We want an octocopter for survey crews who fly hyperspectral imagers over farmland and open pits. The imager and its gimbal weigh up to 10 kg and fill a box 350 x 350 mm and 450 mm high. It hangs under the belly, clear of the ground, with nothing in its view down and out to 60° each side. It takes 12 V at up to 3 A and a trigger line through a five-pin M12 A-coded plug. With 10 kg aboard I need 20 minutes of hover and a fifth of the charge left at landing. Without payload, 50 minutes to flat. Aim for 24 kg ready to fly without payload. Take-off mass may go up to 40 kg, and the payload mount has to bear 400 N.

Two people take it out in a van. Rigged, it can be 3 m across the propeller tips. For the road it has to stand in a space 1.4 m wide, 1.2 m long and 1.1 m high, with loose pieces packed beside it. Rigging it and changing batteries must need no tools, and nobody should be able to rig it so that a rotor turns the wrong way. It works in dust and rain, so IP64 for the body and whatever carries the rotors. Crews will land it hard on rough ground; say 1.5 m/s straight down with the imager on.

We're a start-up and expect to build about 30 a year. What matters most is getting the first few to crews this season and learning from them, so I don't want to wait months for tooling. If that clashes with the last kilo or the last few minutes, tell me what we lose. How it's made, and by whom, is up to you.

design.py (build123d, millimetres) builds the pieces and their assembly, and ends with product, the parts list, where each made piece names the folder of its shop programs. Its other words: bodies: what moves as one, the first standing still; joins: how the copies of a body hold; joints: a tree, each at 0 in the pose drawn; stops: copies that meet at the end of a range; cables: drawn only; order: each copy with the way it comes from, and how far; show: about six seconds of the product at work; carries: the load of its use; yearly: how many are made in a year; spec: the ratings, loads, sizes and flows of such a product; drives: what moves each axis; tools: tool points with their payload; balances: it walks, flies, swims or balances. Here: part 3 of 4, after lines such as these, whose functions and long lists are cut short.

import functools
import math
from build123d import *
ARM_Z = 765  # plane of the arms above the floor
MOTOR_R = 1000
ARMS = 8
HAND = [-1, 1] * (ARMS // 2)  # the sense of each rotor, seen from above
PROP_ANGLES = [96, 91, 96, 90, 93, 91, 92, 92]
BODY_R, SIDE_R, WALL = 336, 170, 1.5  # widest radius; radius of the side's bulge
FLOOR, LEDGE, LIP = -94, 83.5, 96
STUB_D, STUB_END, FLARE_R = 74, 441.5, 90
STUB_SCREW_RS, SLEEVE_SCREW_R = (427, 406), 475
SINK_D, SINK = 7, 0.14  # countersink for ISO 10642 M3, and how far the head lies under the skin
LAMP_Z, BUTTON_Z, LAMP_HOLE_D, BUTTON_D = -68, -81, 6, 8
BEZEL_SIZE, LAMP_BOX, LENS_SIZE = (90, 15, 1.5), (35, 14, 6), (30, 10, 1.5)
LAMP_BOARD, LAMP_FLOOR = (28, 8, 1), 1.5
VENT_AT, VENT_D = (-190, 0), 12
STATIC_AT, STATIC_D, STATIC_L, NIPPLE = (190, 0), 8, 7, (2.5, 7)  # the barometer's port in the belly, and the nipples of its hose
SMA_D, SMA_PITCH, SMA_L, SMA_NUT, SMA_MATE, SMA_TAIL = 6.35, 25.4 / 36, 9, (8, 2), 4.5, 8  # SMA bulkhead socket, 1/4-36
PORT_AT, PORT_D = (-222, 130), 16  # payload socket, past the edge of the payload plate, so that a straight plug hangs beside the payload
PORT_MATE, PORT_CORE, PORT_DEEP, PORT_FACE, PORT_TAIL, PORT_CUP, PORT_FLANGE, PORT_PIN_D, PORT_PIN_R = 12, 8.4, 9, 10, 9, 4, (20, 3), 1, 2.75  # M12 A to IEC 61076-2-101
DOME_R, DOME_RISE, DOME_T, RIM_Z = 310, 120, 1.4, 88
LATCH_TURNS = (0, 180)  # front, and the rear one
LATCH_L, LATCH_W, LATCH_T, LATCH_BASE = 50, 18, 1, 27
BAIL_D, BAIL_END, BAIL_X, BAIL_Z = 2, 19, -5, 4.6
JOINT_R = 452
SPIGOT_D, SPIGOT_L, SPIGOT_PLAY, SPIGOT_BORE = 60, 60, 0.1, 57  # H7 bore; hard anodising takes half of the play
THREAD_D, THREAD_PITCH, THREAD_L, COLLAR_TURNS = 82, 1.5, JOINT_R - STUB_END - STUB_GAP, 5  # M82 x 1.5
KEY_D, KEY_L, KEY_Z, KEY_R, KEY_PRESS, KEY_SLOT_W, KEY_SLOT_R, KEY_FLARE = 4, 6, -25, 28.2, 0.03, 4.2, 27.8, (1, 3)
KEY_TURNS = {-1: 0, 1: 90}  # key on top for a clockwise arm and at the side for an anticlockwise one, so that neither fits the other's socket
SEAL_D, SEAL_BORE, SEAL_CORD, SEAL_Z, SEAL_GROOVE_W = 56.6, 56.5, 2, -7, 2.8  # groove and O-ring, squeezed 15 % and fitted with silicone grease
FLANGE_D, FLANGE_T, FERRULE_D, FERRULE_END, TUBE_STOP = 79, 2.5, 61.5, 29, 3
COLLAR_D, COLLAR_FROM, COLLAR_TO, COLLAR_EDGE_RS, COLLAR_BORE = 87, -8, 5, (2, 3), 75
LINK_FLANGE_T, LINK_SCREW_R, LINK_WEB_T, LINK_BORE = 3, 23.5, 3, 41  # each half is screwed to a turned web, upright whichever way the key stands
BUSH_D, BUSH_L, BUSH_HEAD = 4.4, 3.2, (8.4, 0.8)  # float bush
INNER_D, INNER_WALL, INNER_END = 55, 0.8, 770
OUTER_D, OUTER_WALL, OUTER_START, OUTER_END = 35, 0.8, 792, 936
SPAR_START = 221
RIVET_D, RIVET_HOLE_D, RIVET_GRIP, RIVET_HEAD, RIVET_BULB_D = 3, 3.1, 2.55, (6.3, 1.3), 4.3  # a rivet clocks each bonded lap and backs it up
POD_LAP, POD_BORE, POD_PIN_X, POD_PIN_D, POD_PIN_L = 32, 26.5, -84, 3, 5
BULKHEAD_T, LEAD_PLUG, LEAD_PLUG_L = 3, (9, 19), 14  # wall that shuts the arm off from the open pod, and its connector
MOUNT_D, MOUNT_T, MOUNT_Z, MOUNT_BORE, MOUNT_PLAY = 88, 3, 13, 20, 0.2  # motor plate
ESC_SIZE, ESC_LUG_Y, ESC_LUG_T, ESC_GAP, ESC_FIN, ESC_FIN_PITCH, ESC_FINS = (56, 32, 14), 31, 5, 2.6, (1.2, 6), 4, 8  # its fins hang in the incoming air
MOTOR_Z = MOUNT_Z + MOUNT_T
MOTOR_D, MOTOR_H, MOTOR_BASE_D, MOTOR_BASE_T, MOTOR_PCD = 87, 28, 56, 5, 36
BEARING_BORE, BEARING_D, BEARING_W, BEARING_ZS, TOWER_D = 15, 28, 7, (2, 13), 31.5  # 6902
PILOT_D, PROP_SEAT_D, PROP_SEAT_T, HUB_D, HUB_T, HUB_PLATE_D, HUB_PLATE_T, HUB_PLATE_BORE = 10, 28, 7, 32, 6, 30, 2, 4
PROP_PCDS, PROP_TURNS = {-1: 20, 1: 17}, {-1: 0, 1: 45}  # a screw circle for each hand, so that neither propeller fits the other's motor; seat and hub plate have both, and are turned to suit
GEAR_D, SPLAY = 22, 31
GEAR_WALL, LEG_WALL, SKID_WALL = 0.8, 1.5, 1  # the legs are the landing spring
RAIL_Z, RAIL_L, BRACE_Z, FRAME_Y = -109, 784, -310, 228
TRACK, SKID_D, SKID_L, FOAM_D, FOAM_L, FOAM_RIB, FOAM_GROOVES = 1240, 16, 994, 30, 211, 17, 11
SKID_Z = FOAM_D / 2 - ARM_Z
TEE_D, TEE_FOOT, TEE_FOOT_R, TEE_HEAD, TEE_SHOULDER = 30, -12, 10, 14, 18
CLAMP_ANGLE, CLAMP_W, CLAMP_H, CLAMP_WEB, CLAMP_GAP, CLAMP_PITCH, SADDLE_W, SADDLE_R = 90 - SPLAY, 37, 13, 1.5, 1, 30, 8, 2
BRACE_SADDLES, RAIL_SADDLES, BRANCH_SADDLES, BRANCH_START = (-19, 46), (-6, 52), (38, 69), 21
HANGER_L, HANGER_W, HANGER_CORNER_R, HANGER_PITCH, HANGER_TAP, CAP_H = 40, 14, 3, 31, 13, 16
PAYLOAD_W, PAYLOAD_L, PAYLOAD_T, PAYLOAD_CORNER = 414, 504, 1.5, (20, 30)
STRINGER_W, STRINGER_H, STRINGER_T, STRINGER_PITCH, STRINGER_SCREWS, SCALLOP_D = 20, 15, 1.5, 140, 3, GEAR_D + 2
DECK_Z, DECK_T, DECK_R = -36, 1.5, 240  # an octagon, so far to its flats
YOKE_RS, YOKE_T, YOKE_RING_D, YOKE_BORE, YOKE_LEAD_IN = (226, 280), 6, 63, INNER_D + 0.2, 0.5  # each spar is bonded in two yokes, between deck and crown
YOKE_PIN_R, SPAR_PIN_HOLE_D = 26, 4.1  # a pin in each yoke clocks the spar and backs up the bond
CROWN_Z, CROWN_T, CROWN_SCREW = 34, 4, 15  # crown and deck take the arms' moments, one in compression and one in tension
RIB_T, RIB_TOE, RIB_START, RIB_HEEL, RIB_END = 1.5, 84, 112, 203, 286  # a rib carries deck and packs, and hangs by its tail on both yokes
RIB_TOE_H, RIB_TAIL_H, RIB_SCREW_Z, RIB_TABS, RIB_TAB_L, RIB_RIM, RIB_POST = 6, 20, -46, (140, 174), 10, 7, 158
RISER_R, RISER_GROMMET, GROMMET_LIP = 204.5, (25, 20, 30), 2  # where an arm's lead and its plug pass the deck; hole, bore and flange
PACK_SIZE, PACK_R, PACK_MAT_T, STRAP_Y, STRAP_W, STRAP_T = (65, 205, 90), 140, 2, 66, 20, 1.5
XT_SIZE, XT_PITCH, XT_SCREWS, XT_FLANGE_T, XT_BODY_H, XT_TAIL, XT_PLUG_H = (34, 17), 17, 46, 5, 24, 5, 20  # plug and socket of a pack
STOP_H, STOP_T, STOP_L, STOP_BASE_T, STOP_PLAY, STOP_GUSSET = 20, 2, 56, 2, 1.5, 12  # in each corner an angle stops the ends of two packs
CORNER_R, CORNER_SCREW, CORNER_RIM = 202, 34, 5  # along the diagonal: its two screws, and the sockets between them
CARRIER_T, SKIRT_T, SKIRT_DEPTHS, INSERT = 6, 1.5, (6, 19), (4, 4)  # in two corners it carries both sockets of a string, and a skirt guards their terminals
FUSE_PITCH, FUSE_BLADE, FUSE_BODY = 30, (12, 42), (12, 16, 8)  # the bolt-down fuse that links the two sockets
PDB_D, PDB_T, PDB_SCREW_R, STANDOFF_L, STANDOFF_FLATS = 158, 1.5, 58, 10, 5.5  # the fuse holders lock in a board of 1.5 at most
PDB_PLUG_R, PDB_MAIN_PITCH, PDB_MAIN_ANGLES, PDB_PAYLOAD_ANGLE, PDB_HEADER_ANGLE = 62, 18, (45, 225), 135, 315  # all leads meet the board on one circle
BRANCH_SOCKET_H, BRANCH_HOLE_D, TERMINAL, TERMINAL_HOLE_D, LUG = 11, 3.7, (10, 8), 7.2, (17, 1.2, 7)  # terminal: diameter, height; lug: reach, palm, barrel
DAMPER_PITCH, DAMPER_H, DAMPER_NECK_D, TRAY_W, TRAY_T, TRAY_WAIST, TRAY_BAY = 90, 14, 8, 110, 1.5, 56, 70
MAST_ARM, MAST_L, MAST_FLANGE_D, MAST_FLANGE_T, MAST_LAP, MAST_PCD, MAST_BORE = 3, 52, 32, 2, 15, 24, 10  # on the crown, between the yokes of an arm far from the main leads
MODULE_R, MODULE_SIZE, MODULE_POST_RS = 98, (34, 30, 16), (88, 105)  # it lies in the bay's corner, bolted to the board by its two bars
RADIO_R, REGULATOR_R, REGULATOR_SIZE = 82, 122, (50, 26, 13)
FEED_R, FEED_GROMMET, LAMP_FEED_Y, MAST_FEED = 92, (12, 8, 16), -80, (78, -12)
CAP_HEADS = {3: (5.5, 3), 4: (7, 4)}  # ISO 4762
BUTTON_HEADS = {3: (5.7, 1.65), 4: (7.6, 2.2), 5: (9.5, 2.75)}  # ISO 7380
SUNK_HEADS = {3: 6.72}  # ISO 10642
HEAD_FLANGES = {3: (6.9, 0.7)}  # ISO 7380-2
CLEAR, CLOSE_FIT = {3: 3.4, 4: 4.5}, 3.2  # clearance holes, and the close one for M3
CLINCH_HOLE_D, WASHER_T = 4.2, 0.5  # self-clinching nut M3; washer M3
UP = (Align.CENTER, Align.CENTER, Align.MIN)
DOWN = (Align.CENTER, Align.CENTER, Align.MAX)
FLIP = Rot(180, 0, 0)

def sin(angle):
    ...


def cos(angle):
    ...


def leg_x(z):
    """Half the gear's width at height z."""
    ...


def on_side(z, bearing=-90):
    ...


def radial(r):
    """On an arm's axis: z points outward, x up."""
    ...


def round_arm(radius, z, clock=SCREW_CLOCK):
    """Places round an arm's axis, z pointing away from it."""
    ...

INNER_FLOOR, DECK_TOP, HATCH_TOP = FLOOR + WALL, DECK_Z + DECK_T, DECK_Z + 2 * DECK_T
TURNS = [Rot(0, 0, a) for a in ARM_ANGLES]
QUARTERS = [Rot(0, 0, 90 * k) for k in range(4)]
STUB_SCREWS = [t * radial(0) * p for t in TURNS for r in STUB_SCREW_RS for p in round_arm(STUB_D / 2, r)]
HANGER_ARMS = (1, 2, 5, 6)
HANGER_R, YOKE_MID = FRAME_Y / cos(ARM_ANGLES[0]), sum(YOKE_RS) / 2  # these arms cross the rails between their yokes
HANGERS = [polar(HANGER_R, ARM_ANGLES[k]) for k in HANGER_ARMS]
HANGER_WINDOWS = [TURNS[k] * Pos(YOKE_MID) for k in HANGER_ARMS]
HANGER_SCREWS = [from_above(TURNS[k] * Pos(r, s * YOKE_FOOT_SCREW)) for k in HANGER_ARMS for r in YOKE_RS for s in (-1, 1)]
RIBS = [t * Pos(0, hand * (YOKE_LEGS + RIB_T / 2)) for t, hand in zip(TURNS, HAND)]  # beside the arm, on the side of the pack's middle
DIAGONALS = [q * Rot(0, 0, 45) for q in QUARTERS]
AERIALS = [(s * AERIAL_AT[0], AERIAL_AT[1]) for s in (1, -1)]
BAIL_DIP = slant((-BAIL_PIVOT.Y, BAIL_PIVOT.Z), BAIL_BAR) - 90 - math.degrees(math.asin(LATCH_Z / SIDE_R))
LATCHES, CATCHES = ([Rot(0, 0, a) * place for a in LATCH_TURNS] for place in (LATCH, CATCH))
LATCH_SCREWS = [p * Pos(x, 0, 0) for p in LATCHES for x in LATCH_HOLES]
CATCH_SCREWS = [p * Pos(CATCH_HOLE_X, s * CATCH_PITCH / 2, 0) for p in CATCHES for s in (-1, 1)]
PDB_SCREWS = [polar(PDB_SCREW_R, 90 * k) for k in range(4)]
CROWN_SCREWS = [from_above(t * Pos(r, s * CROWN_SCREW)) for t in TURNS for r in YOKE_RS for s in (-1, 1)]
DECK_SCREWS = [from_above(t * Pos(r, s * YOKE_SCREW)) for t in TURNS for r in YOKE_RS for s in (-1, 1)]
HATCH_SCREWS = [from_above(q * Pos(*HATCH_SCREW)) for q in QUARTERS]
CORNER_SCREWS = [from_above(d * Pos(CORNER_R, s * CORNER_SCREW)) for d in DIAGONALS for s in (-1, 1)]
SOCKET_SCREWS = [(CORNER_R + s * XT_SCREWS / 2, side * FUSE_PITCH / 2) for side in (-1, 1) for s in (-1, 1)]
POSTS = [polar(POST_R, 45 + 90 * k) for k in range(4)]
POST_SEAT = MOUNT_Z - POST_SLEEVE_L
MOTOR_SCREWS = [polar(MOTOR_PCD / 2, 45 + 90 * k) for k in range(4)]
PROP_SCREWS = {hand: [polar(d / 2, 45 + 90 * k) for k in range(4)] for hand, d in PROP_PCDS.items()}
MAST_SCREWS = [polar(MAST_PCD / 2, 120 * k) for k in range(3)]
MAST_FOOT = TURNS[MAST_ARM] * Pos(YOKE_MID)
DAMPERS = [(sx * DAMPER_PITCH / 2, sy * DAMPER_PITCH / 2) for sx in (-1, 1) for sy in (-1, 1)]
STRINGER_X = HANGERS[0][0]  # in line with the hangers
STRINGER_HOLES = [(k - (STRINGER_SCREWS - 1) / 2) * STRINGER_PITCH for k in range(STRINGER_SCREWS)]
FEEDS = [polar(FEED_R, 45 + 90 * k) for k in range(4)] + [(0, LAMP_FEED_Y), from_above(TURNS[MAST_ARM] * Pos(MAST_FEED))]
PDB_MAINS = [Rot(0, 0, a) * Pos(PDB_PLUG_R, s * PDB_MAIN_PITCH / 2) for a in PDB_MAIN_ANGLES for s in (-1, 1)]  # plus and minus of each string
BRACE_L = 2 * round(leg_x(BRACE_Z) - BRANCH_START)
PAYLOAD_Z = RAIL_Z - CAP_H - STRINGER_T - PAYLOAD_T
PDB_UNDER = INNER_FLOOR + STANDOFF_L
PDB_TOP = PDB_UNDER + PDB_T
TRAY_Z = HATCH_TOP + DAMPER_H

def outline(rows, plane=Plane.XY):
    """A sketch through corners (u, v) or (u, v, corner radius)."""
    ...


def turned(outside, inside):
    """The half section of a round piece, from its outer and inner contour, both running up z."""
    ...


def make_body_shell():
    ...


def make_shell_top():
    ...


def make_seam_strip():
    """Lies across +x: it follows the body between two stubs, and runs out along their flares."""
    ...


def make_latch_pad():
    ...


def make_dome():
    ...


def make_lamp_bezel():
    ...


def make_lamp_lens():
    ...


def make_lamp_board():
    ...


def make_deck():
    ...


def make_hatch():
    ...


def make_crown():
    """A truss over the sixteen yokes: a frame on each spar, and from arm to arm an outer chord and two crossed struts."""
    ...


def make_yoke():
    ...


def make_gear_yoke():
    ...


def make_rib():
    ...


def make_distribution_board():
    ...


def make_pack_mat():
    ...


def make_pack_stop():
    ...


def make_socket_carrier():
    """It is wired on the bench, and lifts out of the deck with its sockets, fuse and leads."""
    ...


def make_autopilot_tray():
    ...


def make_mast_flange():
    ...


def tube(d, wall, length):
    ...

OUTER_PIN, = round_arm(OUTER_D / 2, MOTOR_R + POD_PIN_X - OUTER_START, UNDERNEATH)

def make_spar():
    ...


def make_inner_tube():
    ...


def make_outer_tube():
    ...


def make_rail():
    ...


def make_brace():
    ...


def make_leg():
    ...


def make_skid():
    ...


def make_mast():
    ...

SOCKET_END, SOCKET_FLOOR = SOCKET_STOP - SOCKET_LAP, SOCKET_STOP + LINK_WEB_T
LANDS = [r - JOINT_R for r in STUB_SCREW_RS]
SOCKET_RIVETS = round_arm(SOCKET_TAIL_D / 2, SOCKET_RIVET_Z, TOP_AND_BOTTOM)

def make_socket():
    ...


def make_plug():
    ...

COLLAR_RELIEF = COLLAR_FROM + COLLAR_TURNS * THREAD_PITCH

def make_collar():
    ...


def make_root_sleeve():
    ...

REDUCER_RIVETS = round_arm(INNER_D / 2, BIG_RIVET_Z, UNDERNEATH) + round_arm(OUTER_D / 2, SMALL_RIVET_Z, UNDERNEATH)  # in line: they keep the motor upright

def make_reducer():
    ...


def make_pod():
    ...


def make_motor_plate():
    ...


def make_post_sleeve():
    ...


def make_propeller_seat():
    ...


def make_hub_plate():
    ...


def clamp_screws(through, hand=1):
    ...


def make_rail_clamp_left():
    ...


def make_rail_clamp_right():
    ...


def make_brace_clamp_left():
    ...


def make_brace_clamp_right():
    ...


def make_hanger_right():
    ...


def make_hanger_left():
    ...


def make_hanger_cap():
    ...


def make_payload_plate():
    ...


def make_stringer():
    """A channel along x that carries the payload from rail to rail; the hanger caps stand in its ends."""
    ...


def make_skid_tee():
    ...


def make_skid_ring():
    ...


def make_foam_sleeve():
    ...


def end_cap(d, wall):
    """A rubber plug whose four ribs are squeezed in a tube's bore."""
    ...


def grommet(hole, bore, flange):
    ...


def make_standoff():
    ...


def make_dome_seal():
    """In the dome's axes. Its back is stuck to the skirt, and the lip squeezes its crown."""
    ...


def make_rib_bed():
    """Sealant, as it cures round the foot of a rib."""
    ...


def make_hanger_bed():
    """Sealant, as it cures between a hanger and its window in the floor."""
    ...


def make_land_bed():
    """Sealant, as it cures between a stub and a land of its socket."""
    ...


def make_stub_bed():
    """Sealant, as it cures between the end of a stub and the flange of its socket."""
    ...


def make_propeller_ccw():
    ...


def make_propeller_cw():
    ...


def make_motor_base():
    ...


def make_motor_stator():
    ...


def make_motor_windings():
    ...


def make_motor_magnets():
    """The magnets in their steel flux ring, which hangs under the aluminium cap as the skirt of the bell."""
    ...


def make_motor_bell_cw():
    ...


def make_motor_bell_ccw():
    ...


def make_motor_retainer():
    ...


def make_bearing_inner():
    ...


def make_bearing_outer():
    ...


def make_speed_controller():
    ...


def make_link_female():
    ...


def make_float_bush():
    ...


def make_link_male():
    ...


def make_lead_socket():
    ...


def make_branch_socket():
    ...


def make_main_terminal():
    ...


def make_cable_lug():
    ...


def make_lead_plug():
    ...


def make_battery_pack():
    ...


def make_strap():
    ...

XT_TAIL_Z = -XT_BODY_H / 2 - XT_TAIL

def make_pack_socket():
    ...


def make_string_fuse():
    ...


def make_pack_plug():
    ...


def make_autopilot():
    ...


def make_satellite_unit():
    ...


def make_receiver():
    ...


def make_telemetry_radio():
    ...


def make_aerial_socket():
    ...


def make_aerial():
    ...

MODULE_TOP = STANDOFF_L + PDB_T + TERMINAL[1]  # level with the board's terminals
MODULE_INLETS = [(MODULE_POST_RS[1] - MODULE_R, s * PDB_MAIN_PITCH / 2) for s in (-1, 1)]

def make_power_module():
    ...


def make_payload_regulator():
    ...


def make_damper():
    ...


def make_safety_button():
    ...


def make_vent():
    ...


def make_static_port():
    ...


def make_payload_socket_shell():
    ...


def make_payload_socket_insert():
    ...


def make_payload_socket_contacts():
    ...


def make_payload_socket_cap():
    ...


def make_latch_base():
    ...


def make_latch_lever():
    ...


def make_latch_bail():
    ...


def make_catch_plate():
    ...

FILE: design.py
# ================================================================ Standard parts
@functools.cache
def screw(kind, d, length):
    r, tip = d / 2, 0.12 * d
    if kind == "ISO4762":
        head, high = CAP_HEADS[d]
        rows, key = [(r, 0), (head / 2, 0), (head / 2, 0.9 * high), (0.45 * head, high)], {3: 2.5, 4: 3}[d]
    elif kind == "ISO7380":
        head, high = BUTTON_HEADS[d]
        rows, key = [(r, 0), (head / 2, 0), (head / 2, 0.55 * high, 0.4 * high), (0.24 * head, high)], {3: 2, 4: 2.5, 5: 3}[d]
    elif kind == "ISO7380-2":
        (head, high), (flange, thick) = BUTTON_HEADS[d], HEAD_FLANGES[d]
        rows, key = [(r, 0), (flange / 2, 0), (flange / 2, thick), (0.45 * head, thick), (0.4 * head, 0.85 * high, 0.3 * high), (0.24 * head, high)], {3: 2}[d]
    elif kind == "ISO10642":
        high, rows, key = 0, [(r, r - SUNK_HEADS[d] / 2), (SUNK_HEADS[d] / 2, 0)], {3: 2}[d]
    else:  # ISO 4026
        high, rows, key = 0, [(r, 0)], d / 2
    with BuildPart() as piece:
        revolve(outline([(0, -length), (r - tip, -length), (r, tip - length), *rows, (0, high)], Plane.XZ), Axis.Z)
        with BuildSketch(Plane.XY.offset(high)):
            RegularPolygon(key / 2, 6, major_radius=False)
        extrude(amount=-0.38 * d, mode=Mode.SUBTRACT)
    return piece.part


def hexagon(flats, height, thread):
    with BuildPart() as nut:
        with BuildSketch():
            RegularPolygon(flats / 2, 6, major_radius=False)
            Circle(thread / 2, mode=Mode.SUBTRACT)
        extrude(amount=height)
    return nut.part


def make_lock_nut():
    with BuildPart() as nut:
        add(hexagon(5.5, 2.4, 3))
        revolve(turned([(2.75, 0), (3.2, 0.35), (3.2, 2.4)], [(0, 0), (0, 2.4)]), Axis.Z, mode=Mode.INTERSECT)
        revolve(turned([(2.6, 2.4), (2.6, 3.6), (2.2, 4)], [(1.5, 2.4), (1.5, 4)]), Axis.Z)
    return nut.part


def make_clinch_nut():
    with BuildPart() as nut:
        Cylinder(3.15, 1.5, align=UP)
        Cylinder(CLINCH_HOLE_D / 2, 0.9, align=DOWN)
        Hole(3 / 2)
    return nut.part


def make_insert():
    with BuildPart() as insert:
        Cylinder(INSERT[0] / 2, INSERT[1], align=DOWN)
        Hole(3 / 2)
    return insert.part


def make_washer():
    return tube(7, (7 - CLOSE_FIT) / 2, WASHER_T)


def dowel(d, length):
    with BuildPart() as pin:
        Cylinder(d / 2, length, align=UP)
        chamfer(pin.edges().filter_by(GeomType.CIRCLE), d / 10)
    return pin.part


def make_blind_rivet():
    """As set: its closed end has swollen behind the lap."""
    r, (head, high), back = RIVET_D / 2, RIVET_HEAD, -RIVET_GRIP
    with BuildPart() as rivet:
        revolve(outline([(0, back - RIVET_D), (r, back - RIVET_D), (RIVET_BULB_D / 2, back - 0.4 * RIVET_D), (r, back), (r, 0), (head / 2, 0), (head / 2, high / 3),
                         (0.3 * head, 0.85 * high), (1, high), (1, 0), (0, 0)], Plane.XZ), Axis.Z)
    return rivet.part


def o_ring(bore):
    with BuildPart() as ring:
        Torus((bore + SEAL_CORD) / 2, SEAL_CORD / 2)
    return ring.part


# ================================================================ Where the copies stand
BODY = Pos(0, 0, ARM_Z)
ARM = [BODY * t for t in TURNS]
JOINT = [a * radial(JOINT_R) for a in ARM]
KEYED = [j * Rot(0, 0, KEY_TURNS[hand]) for j, hand in zip(JOINT, HAND)]
YOKE = [[a * Pos(r - YOKE_T / 2, 0, 0) * Location(Plane.YZ) for r in YOKE_RS] for a in ARM]
PLAIN_ARMS = [k for k in range(ARMS) if k not in HANGER_ARMS]
RIB_HEADS = [BODY * p * Pos(r, hand * RIB_T / 2, RIB_SCREW_Z) * Rot(-90 * hand, 0, 0) for p, hand in zip(RIBS, HAND) for r in YOKE_RS]
POD = [a * Pos(MOTOR_R, 0, 0) for a in ARM]
DRIVE = [p * Rot(0, 0, 180) for p in POD]  # the phase leads face the arm
BULKHEAD = [a * radial(OUTER_END + BULKHEAD_T) for a in ARM]
MOTOR = [p * Pos(0, 0, MOTOR_Z) for p in POD]
ROTOR = [m * Rot(0, 0, a) for m, a in zip(MOTOR, PROP_ANGLES)]
HUB = [r * Pos(0, 0, MOTOR_H + PROP_SEAT_T) for r in ROTOR]
PACK = [BODY * q * Pos(PACK_R, 0, DECK_TOP) for q in QUARTERS]
CORNER = [BODY * d * Pos(0, 0, DECK_TOP) for d in DIAGONALS]
CARRIER = CORNER[0::2]
PACK_SOCKET = [c * Pos(CORNER_R, side * FUSE_PITCH / 2, CARRIER_T) * Rot(0, 0, 90 + 90 * side) for c in CARRIER for side in (-1, 1)]  # x is the minus pole's side
TAILS = [c * Pos(CORNER_R, 0, CARRIER_T + XT_TAIL_Z) * Rot(0, 180, 0) for c in CARRIER]  # under the sockets: x points to the centre, z down

CARRIER_LUGS = [t * Pos(XT_PITCH / 2, s * FUSE_PITCH / 2) for t in TAILS for s in (-1, 1)]
FUSE = [t * Pos(-XT_PITCH / 2) for t in TAILS]
BOARD = BODY * Pos(0, 0, PDB_TOP)
BRANCH = [BOARD * t * Pos(PDB_PLUG_R, 0, 0) for t in TURNS]
MODULE = [BODY * Rot(0, 0, a) * Pos(MODULE_R, 0, INNER_FLOOR) for a in PDB_MAIN_ANGLES]
MODULE_LUGS = [m * Pos(x, y, MODULE_TOP) for m in MODULE for x, y in MODULE_INLETS]
# Screws M5: on the lugs and the fuses under the carriers, on the modules' bars, and on their inlets
TERMINAL_HEADS = [p * Pos(0, 0, LUG[1]) for p in (*CARRIER_LUGS, *[f * Pos(0, s * FUSE_PITCH / 2) for f in FUSE for s in (-1, 1)],
                                                  *[BOARD * p * Pos(0, 0, TERMINAL[1]) for p in PDB_MAINS], *MODULE_LUGS)]
REGULATOR = BODY * Rot(0, 0, PDB_PAYLOAD_ANGLE) * Pos(REGULATOR_R, 0, INNER_FLOOR)
MAST = BODY * MAST_FOOT * Pos(0, 0, CROWN_Z + CROWN_T)
MAST_TOP = MAST * Pos(0, 0, MAST_L + 2 * MAST_FLANGE_T)
LAMP, BUTTON, PORT = BODY * on_side(LAMP_Z), BODY * on_side(BUTTON_Z), BODY * Pos(*PORT_AT, INNER_FLOOR) * FLIP
FEET = [(sx, sy) for sy in (-1, 1) for sx in (1, -1)]  # front right, front left, rear right, rear left


def gear(sx, sy, z, x_dir, z_dir):
    """On a leg's axis at height z; the directions are given for the right side, and turned about for the left."""
    return BODY * Pos(0, sy * FRAME_Y, 0) * Rot(0, 0, 90 - 90 * sx) * Location(Plane((leg_x(z), 0, z), x_dir=x_dir, z_dir=z_dir))


UP_LEG = (-sin(SPLAY), 0, cos(SPLAY))
TEE = [gear(*f, SKID_Z, (-cos(SPLAY), 0, -sin(SPLAY)), UP_LEG) * Rot(0, 0, 180) for f in FEET]
RAIL_CLAMP = [gear(*f, RAIL_Z, (1, 0, 0), (0, 1, 0)) for f in FEET]
BRACE_CLAMP = [gear(*f, BRACE_Z, UP_LEG, (0, -1, 0)) for f in FEET]
SKID_END = [BODY * Pos(sx * TRACK / 2, sy * FRAME_Y, SKID_Z) * Rot(-90 * sy, 0, 0) for sx, sy in FEET]  # at the tees, z toward the skid's end
RAIL_END = [BODY * Pos(sx * RAIL_L / 2, sy * FRAME_Y, RAIL_Z) * Rot(0, 90 * sx, 0) for sx, sy in FEET]
HANGER = [BODY * Pos(x, y, RAIL_Z) for x, y in HANGERS]
UNDER_ARM = [ARM[k] * Pos(HANGER_R, 0, RAIL_Z) * FLIP for k in HANGER_ARMS]
STRINGER = [BODY * Pos(s * STRINGER_X, 0, PAYLOAD_Z + PAYLOAD_T) * Rot(0, 0, 90 * s) for s in (-1, 1)]


def way(place, direction=(0, 0, 1)):
    return [round(v, 5) for v in (place * Pos(*direction)).position - place.position]


def spot(place, point=(0, 0, 0)):
    return [round(v, 3) for v in (place * Pos(*point)).position]


CLAMP_HEADS = [c * Pos(x, y, -CLAMP_H) * FLIP for clamps, saddles in ((RAIL_CLAMP, RAIL_SADDLES), (BRACE_CLAMP, BRACE_SADDLES)) for c in clamps for x, y in clamp_screws(saddles)]
BODY_LINKS = [j * Pos(0, s * LINK_SCREW_R, SOCKET_FLOOR) for j in JOINT for s in (-1, 1)]
SPAR_RIVETS = [j * p for j in KEYED for p in SOCKET_RIVETS]
ARM_RIVETS = [a * radial(INNER_END) * p for a in ARM for p in REDUCER_RIVETS]
# Screws through shell and dome: place, and depth to the washer
SKIN_BOLTS = [(BODY * p, WALL + 0.35) for p in LATCH_SCREWS] + [(BODY * p, DOME_T + 0.1) for p in CATCH_SCREWS]

if __name__ == "__main__":
    socket, spar, rivet, key_pin, yoke, rib = make_socket(), make_spar(), make_blind_rivet(), dowel(KEY_D, KEY_L), make_yoke(), make_rib()
    plug, collar, sleeve, reducer, pod = make_plug(), make_collar(), make_root_sleeve(), make_reducer(), make_pod()
    inner_tube, outer_tube, female, male = make_inner_tube(), make_outer_tube(), make_link_female(), make_link_male()
    motor_plate, post_sleeve, esc, seal, brake_ring = make_motor_plate(), make_post_sleeve(), make_speed_controller(), o_ring(SEAL_BORE), o_ring(FLANGE_D)
    base, stator, windings, magnets = make_motor_base(), make_motor_stator(), make_motor_windings(), make_motor_magnets()
    bell_cw, bell_ccw = make_motor_bell_cw(), make_motor_bell_ccw()
    retainer, inner_ring, outer_ring = make_motor_retainer(), make_bearing_inner(), make_bearing_outer()
    seat, hub_plate, cw, ccw = make_propeller_seat(), make_hub_plate(), make_propeller_cw(), make_propeller_ccw()
    rail, brace, leg, skid, tee, ring, foam, skid_plug = make_rail(), make_brace(), make_leg(), make_skid(), make_skid_tee(), make_skid_ring(), make_foam_sleeve(), end_cap(SKID_D, SKID_WALL)
    rail_left, rail_right, brace_left, brace_right = make_rail_clamp_left(), make_rail_clamp_right(), make_brace_clamp_left(), make_brace_clamp_right()
    hanger_right, hanger_left, gear_yoke, carrier, fuse, insert = make_hanger_right(), make_hanger_left(), make_gear_yoke(), make_socket_carrier(), make_string_fuse(), make_insert()
    cap, nut, standoff, damper, flange = make_hanger_cap(), make_lock_nut(), make_standoff(), make_damper(), make_mast_flange()
    pack, strap, pack_socket, pack_plug, module = make_battery_pack(), make_strap(), make_pack_socket(), make_pack_plug(), make_power_module()
    mat, stringer, rail_plug, pod_pin = make_pack_mat(), make_stringer(), end_cap(GEAR_D, GEAR_WALL), dowel(POD_PIN_D, POD_PIN_L)
    feed_grommet, riser_grommet, clinch_nut, washer = grommet(*FEED_GROMMET), grommet(*RISER_GROMMET), make_clinch_nut(), make_washer()
    latch_base, lever, bail, catch, lead_socket, lead_plug = make_latch_base(), make_latch_lever(), make_latch_bail(), make_catch_plate(), make_lead_socket(), make_lead_plug()
    strip, latch_pad, pack_stop, bush, aerial_socket, aerial = make_seam_strip(), make_latch_pad(), make_pack_stop(), make_float_bush(), make_aerial_socket(), make_aerial()
    branch_socket, terminal, lug, aerial_nut = make_branch_socket(), make_main_terminal(), make_cable_lug(), hexagon(*SMA_NUT, SMA_D)
    rib_bed, hanger_bed, land_bed, stub_bed = make_rib_bed(), make_hanger_bed(), make_land_bed(), make_stub_bed()
    assembly = Compound(children=[
        BODY * make_body_shell(),  # Body shell-1
        BODY * make_shell_top(),  # Shell top-1
        *[BODY * Rot(0, 0, 360 / ARMS * k) * strip for k in range(ARMS)],  # Seam strip
        *[BODY * Rot(0, 0, a) * Pos(0, DOME_T / 2 - DOME_R, LEDGE) * latch_pad for a in LATCH_TURNS],  # Latch pad
        BODY * Pos(0, 0, RIM_Z) * make_dome(),  # Dome-1
        BODY * Pos(0, 0, RIM_Z) * make_dome_seal(),  # Dome seal-1
        *[BODY * p * latch_base for p in LATCHES],  # Latch base
        *[BODY * p * lever for p in LATCHES],  # Latch lever
        *[BODY * p * Pos(BAIL_X, 0, BAIL_Z) * Rot(0, BAIL_DIP, 0) * Pos(-BAIL_X, 0, -BAIL_Z) * bail for p in LATCHES],  # Latch bail
        *[BODY * p * catch for p in CATCHES],  # Catch plate
        *[BODY * p * Pos(0, 0, LATCH_T) * screw("ISO7380", 3, 10) for p in LATCH_SCREWS],  # Latch screw
        *[BODY * p * Pos(0, 0, LATCH_T) * screw("ISO7380", 3, 8) for p in CATCH_SCREWS],  # Catch screw
        *[p * Pos(0, 0, -deep) * FLIP * washer for p, deep in SKIN_BOLTS],  # Skin washer
        *[p * Pos(0, 0, -deep - WASHER_T) * FLIP * nut for p, deep in SKIN_BOLTS],  # Skin nut
        LAMP * make_lamp_bezel(),  # Lamp bezel-1
        LAMP * Pos(0, 0, LAMP_FLOOR) * Rot(0, 0, 90) * make_lamp_board(),  # Lamp board-1
        LAMP * Pos(0, 0, LAMP_BOX[2] - LENS_SIZE[2]) * Rot(0, 0, 90) * make_lamp_lens(),  # Lamp lens-1
        BUTTON * make_safety_button(),  # Safety button-1
        BUTTON * Pos(0, 0, -WALL - 0.1) * FLIP * Rot(0, 0, 30) * hexagon(10, 2, BUTTON_D),  # Button nut-1
        BODY * Pos(*VENT_AT, FLOOR) * FLIP * make_vent(),  # Vent-1
        BODY * Pos(*VENT_AT, INNER_FLOOR) * hexagon(15, 3, VENT_D),  # Vent nut-1
        BODY * Pos(*STATIC_AT, FLOOR) * FLIP * make_static_port(),  # Static port-1
        BODY * Pos(*STATIC_AT, INNER_FLOOR) * hexagon(10, 2, STATIC_D),  # Static port nut-1
        *[BODY * Pos(x, y, INNER_FLOOR) * aerial_socket for x, y in AERIALS],  # Aerial socket
        *[BODY * Pos(x, y, FLOOR) * FLIP * aerial_nut for x, y in AERIALS],  # Aerial nut
        BODY * Pos(*AERIALS[0], INNER_FLOOR - SMA_L + SMA_MATE) * FLIP * aerial,  # Telemetry aerial-1
        BODY * Pos(*AERIALS[1], INNER_FLOOR - SMA_L + SMA_MATE) * FLIP * aerial,  # Receiver aerial-1
        PORT * make_payload_socket_shell(),  # Payload socket shell-1
        PORT * make_payload_socket_insert(),  # Payload socket insert-1
        PORT * make_payload_socket_contacts(),  # Payload socket contacts-1
        PORT * Pos(0, 0, WALL) * hexagon(19, 3, PORT_D),  # Payload socket nut-1
        PORT * Pos(0, 0, PORT_FACE) * make_payload_socket_cap(),  # Payload socket cap-1
        BODY * Pos(0, 0, DECK_Z) * make_deck(),  # Deck-1
        *[y * yoke for k in PLAIN_ARMS for y in YOKE[k]],  # Yoke
        *[y * gear_yoke for k in HANGER_ARMS for y in YOKE[k]],  # Gear yoke
        *[a * Pos(r, 0, YOKE_PIN_R) * key_pin for a in ARM for r in YOKE_RS],  # Yoke pin
        *[BODY * p * Pos(0, RIB_T / 2, 0) * Location(Plane.XZ) * rib for p in RIBS],  # Rib
        *[p * screw("ISO7380", 3, 8) for p in RIB_HEADS],  # Rib screw
        *[BODY * p * Pos(0, 0, INNER_FLOOR) * rib_bed for p in RIBS],  # Rib bed
        *[BODY * Pos(x, y, DECK_Z) * FLIP * screw("ISO7380", 3, 8) for x, y in DECK_SCREWS],  # Deck screw
        BODY * Pos(0, 0, CROWN_Z) * make_crown(),  # Crown-1
        *[BODY * Pos(x, y, CROWN_Z + CROWN_T) * screw("ISO7380", 3, 10) for x, y in CROWN_SCREWS],  # Crown screw
        *[BODY * Pos(x, y, DECK_Z) * FLIP * clinch_nut for x, y in HATCH_SCREWS + CORNER_SCREWS],  # Clinch nut
        *[a * Pos(RISER_R, 0, DECK_TOP) * riser_grommet for a in ARM],  # Riser grommet
        BODY * Pos(0, 0, DECK_TOP) * make_hatch(),  # Hatch-1
        *[BODY * Pos(x, y, HATCH_TOP) * screw("ISO7380", 3, 5) for x, y in HATCH_SCREWS],  # Hatch screw
        BODY * Pos(0, 0, PDB_UNDER) * make_distribution_board(),  # Distribution board-1
        *[BODY * Pos(x, y, INNER_FLOOR) * standoff for x, y in PDB_SCREWS],  # Standoff
        *[BODY * Pos(x, y, PDB_TOP) * screw("ISO7380", 3, 6) for x, y in PDB_SCREWS],  # Board screw
        *[BODY * Pos(x, y, FLOOR) * FLIP * washer for x, y in PDB_SCREWS],  # Belly washer
        *[BODY * Pos(x, y, FLOOR - WASHER_T) * FLIP * screw("ISO7380", 3, 6) for x, y in PDB_SCREWS],  # Belly screw
        *[b * branch_socket for b in BRANCH],  # Branch socket
        *[b * Pos(0, 0, BRANCH_SOCKET_H) * lead_plug for b in BRANCH],  # Branch plug
        *[BOARD * p * terminal for p in PDB_MAINS],  # Main terminal
        *[p * lug for p in CARRIER_LUGS + MODULE_LUGS],  # Cable lug
        *[p * screw("ISO7380", 5, 8) for p in TERMINAL_HEADS],  # Terminal screw
        *[m * module for m in MODULE],  # Power module
        REGULATOR * make_payload_regulator(),  # Payload regulator-1
        *[c * pack_stop for c in CORNER[1::2]],  # Pack stop
        *[c * carrier for c in CARRIER],  # Socket carrier
        *[BODY * Pos(x, y, DECK_TOP + STOP_BASE_T) * screw("ISO7380", 3, 6) for x, y in CORNER_SCREWS],  # Corner screw
        *[c * Pos(x, y, CARRIER_T) * insert for c in CARRIER for x, y in SOCKET_SCREWS],  # Socket insert
        *[p * pack_socket for p in PACK_SOCKET],  # Pack socket
        *[c * Pos(x, y, CARRIER_T + XT_FLANGE_T) * screw("ISO7380", 3, 10) for c in CARRIER for x, y in SOCKET_SCREWS],  # Socket screw
        *[f * fuse for f in FUSE],  # String fuse
        *[p * Pos(0, 0, XT_BODY_H / 2) * pack_plug for p in PACK_SOCKET],  # Pack plug
        *[p * mat for p in PACK],  # Pack mat
        *[p * Pos(0, 0, PACK_MAT_T) * pack for p in PACK],  # Battery pack
        *[p * Pos(0, s * STRAP_Y, 0) * strap for p in PACK for s in (-1, 1)],  # Strap
        *[BODY * Pos(x, y, HATCH_TOP) * damper for x, y in DAMPERS],  # Damper
        *[BODY * Pos(x, y, HATCH_TOP) * feed_grommet for x, y in FEEDS],  # Hatch grommet
        BODY * Pos(0, 0, TRAY_Z) * make_autopilot_tray(),  # Autopilot tray-1
        BODY * Pos(0, 0, TRAY_Z + TRAY_T) * make_autopilot(),  # Autopilot-1
        BODY * Pos(-RADIO_R, 0, HATCH_TOP) * make_receiver(),  # Receiver-1
        BODY * Pos(RADIO_R, 0, HATCH_TOP) * make_telemetry_radio(),  # Telemetry radio-1
        *[p * flange for p in (MAST, MAST_TOP * FLIP)],  # Mast flange
        MAST * Pos(0, 0, MAST_FLANGE_T) * make_mast(),  # Mast-1
        MAST_TOP * make_satellite_unit(),  # Satellite unit-1
        *[MAST * Pos(x, y, MAST_FLANGE_T) * screw("ISO7380", 3, 6) for x, y in MAST_SCREWS],  # Mast screw
        *[MAST_TOP * FLIP * Pos(x, y, MAST_FLANGE_T) * screw("ISO7380", 3, 6) for x, y in MAST_SCREWS],  # Satellite screw
        *[j * socket for j in KEYED],  # Socket
        *[j * Pos(0, 0, SPAR_START - JOINT_R) * spar for j in KEYED],  # Spar
        *[p * rivet for p in SPAR_RIVETS],  # Spar rivet
        *[j * Pos(KEY_R, 0, KEY_Z) * Rot(0, 90, 0) * key_pin for j in KEYED],  # Key pin
        *[j * Pos(0, 0, SOCKET_FLOOR) * female for j in JOINT],  # Body connector
        *[p * bush for p in BODY_LINKS],  # Float bush
        *[p * Pos(0, 0, BUSH_L + BUSH_HEAD[1]) * screw("ISO7380", 3, 8) for p in BODY_LINKS],  # Bush screw
        *[j * Pos(0, 0, z) * land_bed for j in JOINT for z in LANDS],  # Land bed
        *[j * stub_bed for j in JOINT],  # Stub bed
        *[BODY * p * screw("ISO7380-2", 3, 6) for p in STUB_SCREWS],  # Stub screw
        *[j * plug for j in KEYED],  # Plug
        *[j * Pos(0, 0, -SPIGOT_L) * FLIP * male for j in JOINT],  # Arm connector
        *[j * Pos(0, s * LINK_SCREW_R, -SPIGOT_L - LINK_FLANGE_T) * FLIP * screw("ISO7380", 3, 6) for j in JOINT for s in (-1, 1)],  # Connector screw
        *[j * Pos(0, 0, SEAL_Z) * seal for j in JOINT],  # Spigot seal
        *[j * collar for j in JOINT],  # Collar
        *[j * Pos(0, 0, FLANGE_T / 2) * brake_ring for j in JOINT],  # Collar brake ring
        *[j * sleeve for j in JOINT],  # Root sleeve
        *[j * p * screw("ISO10642", 3, 12) for j in JOINT for p in round_arm(STUB_D / 2 - SINK, SLEEVE_SCREW_R - JOINT_R)],  # Sleeve screw
        *[j * Pos(0, 0, TUBE_STOP) * inner_tube for j in JOINT],  # Inner tube
        *[a * radial(INNER_END) * reducer for a in ARM],  # Reducer
        *[a * radial(OUTER_START) * outer_tube for a in ARM],  # Outer tube
        *[p * rivet for p in ARM_RIVETS],  # Arm rivet
        *[p * pod for p in POD],  # Pod
        *[a * radial(OUTER_START) * OUTER_PIN * FLIP * pod_pin for a in ARM],  # Pod pin
        *[p * Pos(0, 0, MOUNT_Z) * motor_plate for p in DRIVE],  # Motor plate
        *[b * lead_socket for b in BULKHEAD],  # Controller socket
        *[b * Pos(0, 0, 3) * lead_plug for b in BULKHEAD],  # Controller plug
        *[p * Pos(x, y, POST_SEAT) * post_sleeve for p in POD for x, y in POSTS],  # Post sleeve
        *[p * Pos(x, y, POST_SEAT) * FLIP * screw("ISO4762", 3, 25) for p in POD for x, y in POSTS],  # Pod screw
        *[p * Pos(0, 0, MOUNT_Z) * esc for p in POD],  # Speed controller
        *[p * Pos(0, s * ESC_LUG_Y, MOUNT_Z - ESC_LUG_T) * FLIP * screw("ISO7380", 3, 8) for p in POD for s in (-1, 1)],  # Controller screw
        *[p * Pos(x, y, MOUNT_Z) * FLIP * screw("ISO7380", 4, 8) for p in POD for x, y in MOTOR_SCREWS],  # Motor screw
        *[m * base for m in MOTOR],  # Motor base
        *[m * stator for m in MOTOR],  # Motor stator
        *[m * windings for m in MOTOR],  # Motor windings
        *[m * Pos(0, 0, z) * outer_ring for m in MOTOR for z in BEARING_ZS],  # Bearing outer ring
        *[r * Pos(0, 0, z) * inner_ring for r in ROTOR for z in BEARING_ZS],  # Bearing inner ring
        *[r * bell_cw for r in ROTOR[0::2]],  # Motor bell CW
        *[r * bell_ccw for r in ROTOR[1::2]],  # Motor bell CCW
        *[r * magnets for r in ROTOR],  # Motor magnets
        *[r * retainer for r in ROTOR],  # Motor retainer
        *[r * Pos(0, 0, MOTOR_H) * Rot(0, 0, PROP_TURNS[hand]) * seat for r, hand in zip(ROTOR, HAND)],  # Propeller seat
        *[h * cw for h in HUB[0::2]],  # Propeller CW
        *[h * ccw for h in HUB[1::2]],  # Propeller CCW
        *[h * Pos(0, 0, HUB_T) * Rot(0, 0, PROP_TURNS[hand]) * hub_plate for h, hand in zip(HUB, HAND)],  # Hub plate
        *[h * Pos(x, y, HUB_T + HUB_PLATE_T) * screw("ISO7380", 3, 20) for h, hand in zip(HUB, HAND) for x, y in PROP_SCREWS[hand]],  # Propeller screw
        *[p * hanger_right for p in UNDER_ARM[0::2]],  # Hanger right
        *[p * hanger_left for p in UNDER_ARM[1::2]],  # Hanger left
        *[BODY * p * Pos(0, 0, FLOOR) * hanger_bed for p in HANGER_WINDOWS],  # Hanger bed
        *[BODY * Pos(x, y, FLOOR) * FLIP * screw("ISO4762", 3, 12) for x, y in HANGER_SCREWS],  # Hanger screw
        *[h * cap for h in HANGER],  # Hanger cap
        BODY * Pos(0, 0, PAYLOAD_Z) * make_payload_plate(),  # Payload plate-1
        *[h * Pos(0, s * HANGER_PITCH / 2, PAYLOAD_Z - RAIL_Z) * FLIP * screw("ISO4762", 4, 30) for h in HANGER for s in (-1, 1)],  # Cap screw
        *[p * stringer for p in STRINGER],  # Stringer
        *[p * Pos(x, 0, -PAYLOAD_T) * FLIP * screw("ISO7380", 3, 8) for p in STRINGER for x in STRINGER_HOLES],  # Stringer screw
        *[p * Pos(x, 0, STRINGER_T) * nut for p in STRINGER for x in STRINGER_HOLES],  # Stringer nut
        *[BODY * Pos(-RAIL_L / 2, s * FRAME_Y, RAIL_Z) * Rot(0, 90, 0) * rail for s in (-1, 1)],  # Rail
        *[e * rail_plug for e in RAIL_END],  # Rail plug
        *[BODY * Pos(-BRACE_L / 2, s * FRAME_Y, BRACE_Z) * Rot(0, 90, 0) * brace for s in (-1, 1)],  # Brace
        *[t * Pos(0, 0, TEE_SHOULDER) * leg for t in TEE],  # Leg
        *[c * rail_left for c in RAIL_CLAMP],  # Rail clamp left
        *[c * FLIP * rail_right for c in RAIL_CLAMP],  # Rail clamp right
        *[c * brace_left for c in BRACE_CLAMP],  # Brace clamp left
        *[c * FLIP * brace_right for c in BRACE_CLAMP],  # Brace clamp right
        *[p * screw("ISO7380", 3, 20) for p in CLAMP_HEADS],  # Clamp screw
        *[t * tee for t in TEE[:2]],  # Front tee
        *[t * tee for t in TEE[2:]],  # Rear tee
        *[t * Pos(SKID_D / 2 + 6, 0, 0) * Rot(0, 90, 0) * screw("ISO4026", 4, 6) for t in TEE],  # Tee screw
        *[BODY * Pos(s * TRACK / 2, SKID_L / 2, SKID_Z) * Rot(90, 0, 0) * skid for s in (1, -1)],  # Skid
        *[e * Pos(0, 0, TEE_D / 2) * foam for e in SKID_END],  # Foam sleeve
        *[e * Pos(0, 0, TEE_D / 2 + FOAM_L) * ring for e in SKID_END],  # Skid ring
        *[e * Pos(0, 0, SKID_L / 2 - FRAME_Y) * skid_plug for e in SKID_END],  # Skid plug
    ])


# ================================================================ Product
def copies(name, count, first=1):
    return [f"{name}-{k}" for k in range(first, first + count)]


def on_arm(k, *names, each=1):
    """The copies of these pieces that belong to arm k, counted from 0."""
    return [c for name in names for c in copies(name, each, k * each + 1)]


def put(names, toward, travel):
    return {"put": [names] if isinstance(names, str) else names, "from": toward, "travel": travel}


def put_along(name, places, travel, sense=1, first=1):
    """One step for each copy, along the z of its place."""
    return [put(f"{name}-{first + k}", way(p, (0, 0, sense)), travel) for k, p in enumerate(places)]


def standard(name, finish="stainless steel"):
    """Screws in tapped holes are set with a medium threadlocker that is safe on plastics, and also seals those that pass a wall; nuts have nylon inserts."""
    return {"bought": name, "material": "stainless steel 304", "finish": finish}


def made(folder, material, finish):
    return {"folder": folder, "material": material, "finish": finish}


def bought(name, material, finish, grams, threads=()):
    return {"bought": name, "material": material, "finish": finish, "grams": grams} | ({"threads": list(threads)} if threads else {})


def thread(male, d, pitch, z0, z1, at=(0, 0)):
    return {"male": male, "d": d, "pitch": pitch, "from": [*at, z0], "to": [*at, z1]}


def cable(d, colour, body, place, *rows):
    """rows: (point, direction), both in the place's axes."""
    return {"d": d, "finish": f"{colour} rubber", "through": [[body, spot(place, p), way(place, Vector(v).normalized())] for p, v in rows]}


ALUMINIUM, TUBE_ALLOY = "aluminium 6061-T6", "aluminium 7075-T6"
BLACK_METAL, BLACK_PAINT, BLACK_STEEL = "black anodised", "#0e1012 paint", "blackened steel"
MOTOR_UNIT = "brushless outrunner motor 8108, 100 rpm/V, 44.4 V, 30 A, rainproof, with a radial fan, propeller circle 20 mm for clockwise and 17 mm for anticlockwise"
LATCH_UNIT = "toggle latch 50 x 18, wire bail, zinc steel, 300 N"
PORT_UNIT = "circular connector M12 A, 5 pins, panel, rear mount, 60 V, 4 A"
LEAD_LINK = "potted connector, 3 poles, 30 A, 60 A peak, plug and panel socket"
PACK_LINK = "anti-spark connector, 2 poles, 8 mm contacts, 120 A, plug and panel socket with M5 terminals"
BRANCH_LINK = "keyed connector, 2 poles 40 A and 2 signal poles, lead plug and board socket"
FLOAT_LINK = "blind-mate connector, 2 poles 40 A and 2 signal poles, sockets, float-mounted on two bushes, 0.8 mm each way"
SMA_UNIT = "bulkhead socket SMA, 1/4-36, IP67, with nut and coaxial lead"
SEALANT_KIND = "polyurethane adhesive sealant, 40 Shore A, from a cartridge"
BLIND_RIVET = bought("blind rivet 3 x 6, dome, aluminium, closed end, grip 1.5 to 3.5", "aluminium AlMg3.5", BLACK_METAL, 0.3) | {"set": True}
PIECES = {
    "Body shell": made("body_shell", "ASA", BLACK_PAINT),
    "Shell top": made("shell_top", "ASA", BLACK_PAINT),
    "Seam strip": made("seam_strip", "ASA", "black plastic"),

    "Latch pad": made("latch_pad", "rubber EPDM", "black rubber"),
    "Dome": made("dome", "ASA", "white plastic"),
    "Lamp bezel": made("lamp_bezel", "PA12", BLACK_PAINT),
    "Lamp board": made("lamp_board", "FR4", "white plastic"),
    "Lamp lens": made("lamp_lens", "acrylic", "white plastic"),
    "Deck": made("deck", ALUMINIUM, "aluminium"),
    "Hatch": made("hatch", ALUMINIUM, "aluminium"),
    "Crown": made("crown", ALUMINIUM, "aluminium"),
    "Yoke": made("yoke", ALUMINIUM, "aluminium"),
    "Gear yoke": made("gear_yoke", ALUMINIUM, "aluminium"),
    "Rib": made("rib", ALUMINIUM, "aluminium"),
    "Distribution board": made("distribution_board", "FR4", "green plastic"),
    "Pack mat": made("pack_mat", "foam", "black rubber"),
    "Pack stop": made("pack_stop", "PA12", "white plastic"),
    "Socket carrier": made("socket_carrier", "PA12", "white plastic"),
    "Autopilot tray": made("autopilot_tray", ALUMINIUM, "aluminium"),
    "Mast flange": made("mast_flange", ALUMINIUM, "aluminium"),
    "Mast": made("mast", ALUMINIUM, "aluminium"),
    "Socket": made("socket", ALUMINIUM, BLACK_METAL) | {"threads": [thread(True, THREAD_D, THREAD_PITCH, 0, -THREAD_L)]},
    "Spar": made("spar", ALUMINIUM, "aluminium"),
    "Plug": made("plug", ALUMINIUM, BLACK_METAL),
    "Collar": made("collar", ALUMINIUM, "#f2b40e anodised") | {"threads": [thread(False, THREAD_D, THREAD_PITCH, COLLAR_FROM, COLLAR_RELIEF)]},
    "Root sleeve": made("root_sleeve", "PA12", BLACK_PAINT),
    "Inner tube": made("inner_tube", ALUMINIUM, BLACK_PAINT),
    "Reducer": made("reducer", ALUMINIUM, BLACK_PAINT),
    "Outer tube": made("outer_tube", ALUMINIUM, BLACK_PAINT),
    "Pod": made("pod", "PA12", BLACK_PAINT),
    "Motor plate": made("motor_plate", ALUMINIUM, "aluminium"),
    "Post sleeve": made("post_sleeve", ALUMINIUM, "aluminium"),
    "Propeller seat": made("propeller_seat", ALUMINIUM, "#7d868c anodised"),
    "Hub plate": made("hub_plate", ALUMINIUM, BLACK_METAL),
    "Hanger right": made("hanger_right", ALUMINIUM, BLACK_METAL),
    "Hanger left": made("hanger_left", ALUMINIUM, BLACK_METAL),
    "Hanger cap": made("hanger_cap", ALUMINIUM, BLACK_METAL),
    "Payload plate": made("payload_plate", ALUMINIUM, BLACK_METAL),
    "Stringer": made("stringer", ALUMINIUM, BLACK_METAL),
    "Rail": made("rail", TUBE_ALLOY, BLACK_METAL),
    "Brace": made("brace", TUBE_ALLOY, BLACK_METAL),
    "Leg": made("leg", TUBE_ALLOY, BLACK_METAL),
    "Skid": made("skid", TUBE_ALLOY, BLACK_METAL),
    "Rail clamp left": made("rail_clamp_left", ALUMINIUM, BLACK_METAL),
    "Rail clamp right": made("rail_clamp_right", ALUMINIUM, BLACK_METAL),
    "Brace clamp left": made("brace_clamp_left", ALUMINIUM, BLACK_METAL),
    "Brace clamp right": made("brace_clamp_right", ALUMINIUM, BLACK_METAL),
    "Front tee": made("skid_tee", ALUMINIUM, BLACK_METAL),
    "Rear tee": made("skid_tee", ALUMINIUM, "#d01c10 anodised"),
    "Skid ring": made("skid_ring", ALUMINIUM, "#d01c10 anodised"),
    "Motor base": bought(MOTOR_UNIT, "aluminium", BLACK_METAL, 22, [thread(False, 4, 0.7, 0, MOTOR_BASE_T, p) for p in MOTOR_SCREWS]),
    "Motor stator": bought(MOTOR_UNIT, "electrical steel M270-35A", "steel", 88),
    "Motor windings": bought(MOTOR_UNIT, "copper", "copper", 62),
    "Motor bell CW": bought(MOTOR_UNIT, "aluminium", BLACK_METAL, 46, [thread(False, 3, 0.5, MOTOR_H, MOTOR_H - 6.3, p) for p in PROP_SCREWS[-1]]),
    "Motor bell CCW": bought(MOTOR_UNIT, "aluminium", BLACK_METAL, 46, [thread(False, 3, 0.5, MOTOR_H, MOTOR_H - 6.3, p) for p in PROP_SCREWS[1]]),
    "Motor magnets": bought(MOTOR_UNIT, "steel", BLACK_STEEL, 38),
    "Motor retainer": bought(MOTOR_UNIT, "steel", "steel", 1),
    "Bearing outer ring": bought(MOTOR_UNIT, "bearing steel 100Cr6", "steel", 5),
    "Bearing inner ring": bought(MOTOR_UNIT, "bearing steel 100Cr6", "steel", 2.5),
    "Speed controller": bought("brushless speed controller 60 A, 52 V, potted in a finned case", "aluminium", BLACK_METAL, 74),
    "Propeller CW": bought("carbon propeller 28 x 9.2, clockwise, screw circle 20 mm", "carbon fibre", "#454c52 plastic", 90),
    "Propeller CCW": bought("carbon propeller 28 x 9.2, anticlockwise, screw circle 17 mm", "carbon fibre", "#454c52 plastic", 90),
    "Body connector": bought(FLOAT_LINK, "PA6", "yellow plastic", 9),
    "Float bush": bought(FLOAT_LINK, "stainless steel 304", "stainless steel", 0.5),
    "Arm connector": bought("blind-mate connector, 2 poles 40 A and 2 signal poles, pins, panel mount", "PA6", "yellow plastic", 7),
    "Branch socket": bought(BRANCH_LINK, "PA6", "yellow plastic", 3.5),
    "Branch plug": bought(BRANCH_LINK, "PA6", "yellow plastic", 4),
    "Main terminal": bought("solder terminal M5 for boards, 150 A", "brass", "tin", 4.3, [thread(False, 5, 0.8, TERMINAL[1], -PDB_T)]),
    "Cable lug": bought("ring terminal 10 mm2, M5, with a shrunk sleeve", "copper, tinned", "tin", 2.6),
    "Controller socket": bought(LEAD_LINK, "PA6", "yellow plastic", 3.5),
    "Controller plug": bought(LEAD_LINK, "PA6", "yellow plastic", 3),
    "Battery pack": bought("lithium polymer battery pack 6S 22.2 V 22 Ah 25C, with protection and thermistor", "PVC", "blue plastic", 2490),
    "Strap": bought("hook-and-loop strap 20 x 400", "fabric", "black fabric", 8),
    "Pack socket": bought(PACK_LINK, "PA6", "yellow plastic", 28, [thread(False, 5, 0.8, XT_TAIL_Z, XT_TAIL_Z + TERMINAL[1], (s * XT_PITCH / 2, 0)) for s in (-1, 1)]),
    "Pack plug": bought(PACK_LINK, "PA6", "yellow plastic", 21),
    "String fuse": bought("bolt-down fuse MIDI 125 A, 58 V, M5, holes 30 apart", "copper, tinned", "tin", 7),
    "Power module": bought("power module 60 V 150 A, with current sensor, fused 5.3 V 3 A output, M5 inlets and outlet bars", "aluminium", "dark grey plastic", 42,
                           [thread(False, 5, 0.8, MODULE_TOP, MODULE_TOP - TERMINAL[1], p) for p in MODULE_INLETS]),
    "Payload regulator": bought("step-down regulator 60 V to 12 V 4 A, potted", "aluminium", "dark grey plastic", 32),
    "Autopilot": bought("flight controller 5 V 3 W, with gyroscopes, accelerometers and a ported barometer", "aluminium", "dark grey plastic", 75),
    "Satellite unit": bought("GNSS receiver with compass 5 V 0.6 W", "ABS", "dark grey plastic", 45, [thread(False, 3, 0.5, 0, 6, p) for p in MAST_SCREWS]),
    "Receiver": bought("radio receiver 2.4 GHz 5 V 0.5 W", "ABS", "black plastic", 17),
    "Telemetry radio": bought("telemetry radio 900 MHz 5 V 4 W", "aluminium", "dark grey plastic", 30),
    "Aerial socket": bought(SMA_UNIT, "brass, gold plated", "gold", 4.5, [thread(True, SMA_D, SMA_PITCH, 0, -SMA_L)]),
    "Aerial nut": bought(SMA_UNIT, "brass, gold plated", "gold", 0.4, [thread(False, SMA_D, SMA_PITCH, 0, SMA_NUT[1])]),
    "Telemetry aerial": bought("helical dipole 900 MHz, 105 long, SMA, IP67", "ABS", "black plastic", 12, [thread(False, SMA_D, SMA_PITCH, 0, SMA_MATE)]),
    "Receiver aerial": bought("sleeve dipole 2.4 GHz, 105 long, SMA, IP67", "ABS", "black plastic", 9, [thread(False, SMA_D, SMA_PITCH, 0, SMA_MATE)]),
    "Static port": bought("static pressure port M8, with sintered filter, sealing ring and hose nipple", "aluminium", BLACK_METAL, 2.2, [thread(True, STATIC_D, 0.75, 0, -STATIC_L)]),
    "Static port nut": bought("panel nut M8 x 0.75", "brass", "nickel", 0.6, [thread(False, STATIC_D, 0.75, 0, 2)]),
    "Damper": bought("rubber damper ball 20 x 14", "silicone", "blue rubber", 2),
    "Standoff": bought("hexagon standoff M3 x 10, female-female, 5.5 across flats, brass", "brass", "brass", 1.76, [thread(False, 3, 0.5, z, STANDOFF_L / 2) for z in (0, STANDOFF_L)]),
    "Safety button": bought("push button M8, momentary, IP67, with sealing ring, 24 V 1 A", "stainless steel 304", "stainless steel", 4, [thread(True, BUTTON_D, 0.75, 0, -14)]),
    "Button nut": bought("panel nut M8 x 0.75", "brass", "nickel", 0.6, [thread(False, BUTTON_D, 0.75, 0, 2)]),
    "Vent": bought("membrane vent M12 x 1.5, IP67, with sealing ring", "PA6", "black plastic", 2, [thread(True, VENT_D, 1.5, 0, -8)]),
    "Vent nut": bought("lock nut M12 x 1.5, nylon", "PA6", "black plastic", 0.3, [thread(False, VENT_D, 1.5, 0, 3)]),
    "Payload socket shell": bought(PORT_UNIT, "brass, nickel plated", "nickel", 17.1, [thread(True, PORT_D, 1.5, 0, PORT_FACE), thread(False, PORT_MATE, 1, PORT_FACE - PORT_DEEP, PORT_FACE)]),
    "Payload socket insert": bought(PORT_UNIT, "pa66", "black plastic", 2),
    "Payload socket contacts": bought(PORT_UNIT, "brass, gold plated", "gold", 0.96),
    "Payload socket nut": bought("panel nut M16 x 1.5", "brass", "nickel", 2.8, [thread(False, PORT_D, 1.5, 0, 3)]),
    "Payload socket cap": bought("sealing cap for M12 sockets", "PA6", "black plastic", 1.4, [thread(True, PORT_MATE, 1, 0, -7)]),
    "Latch base": bought(LATCH_UNIT, "steel", "zinc steel", 3.6),
    "Latch lever": bought(LATCH_UNIT, "steel", "zinc steel", 4.9),
    "Latch bail": bought(LATCH_UNIT, "steel", "zinc steel", 1.8),
    "Catch plate": bought("catch plate for toggle latch 50, 18 wide, zinc steel, 400 N", "steel", "zinc steel", 2),
    "Dome seal": bought("self-adhesive hollow D seal 8 x 6, soft EPDM sponge, slip-coated, joined to a ring", "foam", "black rubber", 26),
    "Rib bed": bought(SEALANT_KIND, "rubber", "black rubber", 1.5),
    "Hanger bed": bought(SEALANT_KIND, "rubber", "black rubber", 0.36),
    "Land bed": bought(SEALANT_KIND, "rubber", "black rubber", 1.8),
    "Stub bed": bought(SEALANT_KIND, "rubber", "black rubber", 1.7),
    "Foam sleeve": bought("ribbed foam tube 30 x 16 x 211", "foam", "#2c2f33 rubber", 7),
    "Skid plug": bought("ribbed rubber plug for tube 16 x 1", "rubber EPDM", "black rubber", 1.5),
    "Rail plug": bought("ribbed rubber plug for tube 22 x 0.8", "rubber EPDM", "black rubber", 2.5),
    "Hatch grommet": bought("rubber grommet for a 12 mm hole, 12 x 8, 1.5 mm panel", "rubber", "black rubber", 0.91) | {"flexible": True},
    "Riser grommet": bought("rubber grommet for a 25 mm hole, 25 x 20, 1.5 mm panel", "rubber", "black rubber", 2.4) | {"flexible": True},
    "Spigot seal": {"bought": "ORING 56.5x2"},
    "Collar brake ring": {"bought": "ORING 79x2"},
    "Key pin": {"bought": "ISO2338 4x6"},
    "Yoke pin": {"bought": "ISO2338 4x6"},
    "Spar rivet": BLIND_RIVET,
    "Arm rivet": BLIND_RIVET,
    "Pod pin": standard("ISO2338 3x5", BLACK_STEEL),
    "Skin nut": standard("ISO10511 M3"),
    "Skin washer": {"bought": "NYLON M3"},
    "Belly washer": {"bought": "NYLON M3"},
    "Clinch nut": {"bought": "CLINCH M3"},
    "Socket insert": {"bought": "INSERT M3x4"},
    "Latch screw": standard("ISO7380 M3x10"),
    "Catch screw": standard("ISO7380 M3x8"),
    "Deck screw": standard("ISO7380 M3x8"),
    "Rib screw": standard("ISO7380 M3x8"),
    "Crown screw": standard("ISO7380 M3x10"),
    "Hatch screw": standard("ISO7380 M3x5"),
    "Board screw": standard("ISO7380 M3x6"),
    "Belly screw": standard("ISO7380 M3x6", BLACK_STEEL),
    "Corner screw": standard("ISO7380 M3x6"),
    "Socket screw": standard("ISO7380 M3x10"),
    "Terminal screw": standard("ISO7380 M5x8"),
    "Mast screw": standard("ISO7380 M3x6"),
    "Satellite screw": standard("ISO7380 M3x6"),
    "Stub screw": bought("button head screw with flange, ISO 7380-2, M3 x 6", "stainless steel 304", BLACK_STEEL, 0.65, [thread(True, 3, 0.5, 0, -6)]),
    "Bush screw": standard("ISO7380 M3x8"),
    "Connector screw": standard("ISO7380 M3x6"),
    "Sleeve screw": standard("ISO10642 M3x12", BLACK_STEEL),
    "Pod screw": standard("ISO4762 M3x25", BLACK_STEEL),
    "Controller screw": standard("ISO7380 M3x8"),
    "Motor screw": standard("ISO7380 M4x8"),
    "Propeller screw": standard("ISO7380 M3x20"),
    "Hanger screw": standard("ISO4762 M3x12", BLACK_STEEL),
    "Cap screw": standard("ISO4762 M4x30", BLACK_STEEL),
    "Stringer screw": standard("ISO7380 M3x8", BLACK_STEEL),
    "Stringer nut": standard("ISO10511 M3", BLACK_STEEL),
    "Clamp screw": standard("ISO7380 M3x20", BLACK_STEEL),
    "Tee screw": standard("ISO4026 M4x6", BLACK_STEEL),
}

EACH_ARM = range(ARMS)
PROPELLER = [f"Propeller {'CCW' if HAND[k] > 0 else 'CW'}-{k // 2 + 1}" for k in EACH_ARM]
BELL = [f"Motor bell {'CCW' if HAND[k] > 0 else 'CW'}-{k // 2 + 1}" for k in EACH_ARM]
STATOR_PARTS = [on_arm(k, "Motor base", "Motor stator", "Motor windings") + on_arm(k, "Bearing outer ring", each=2) for k in EACH_ARM]
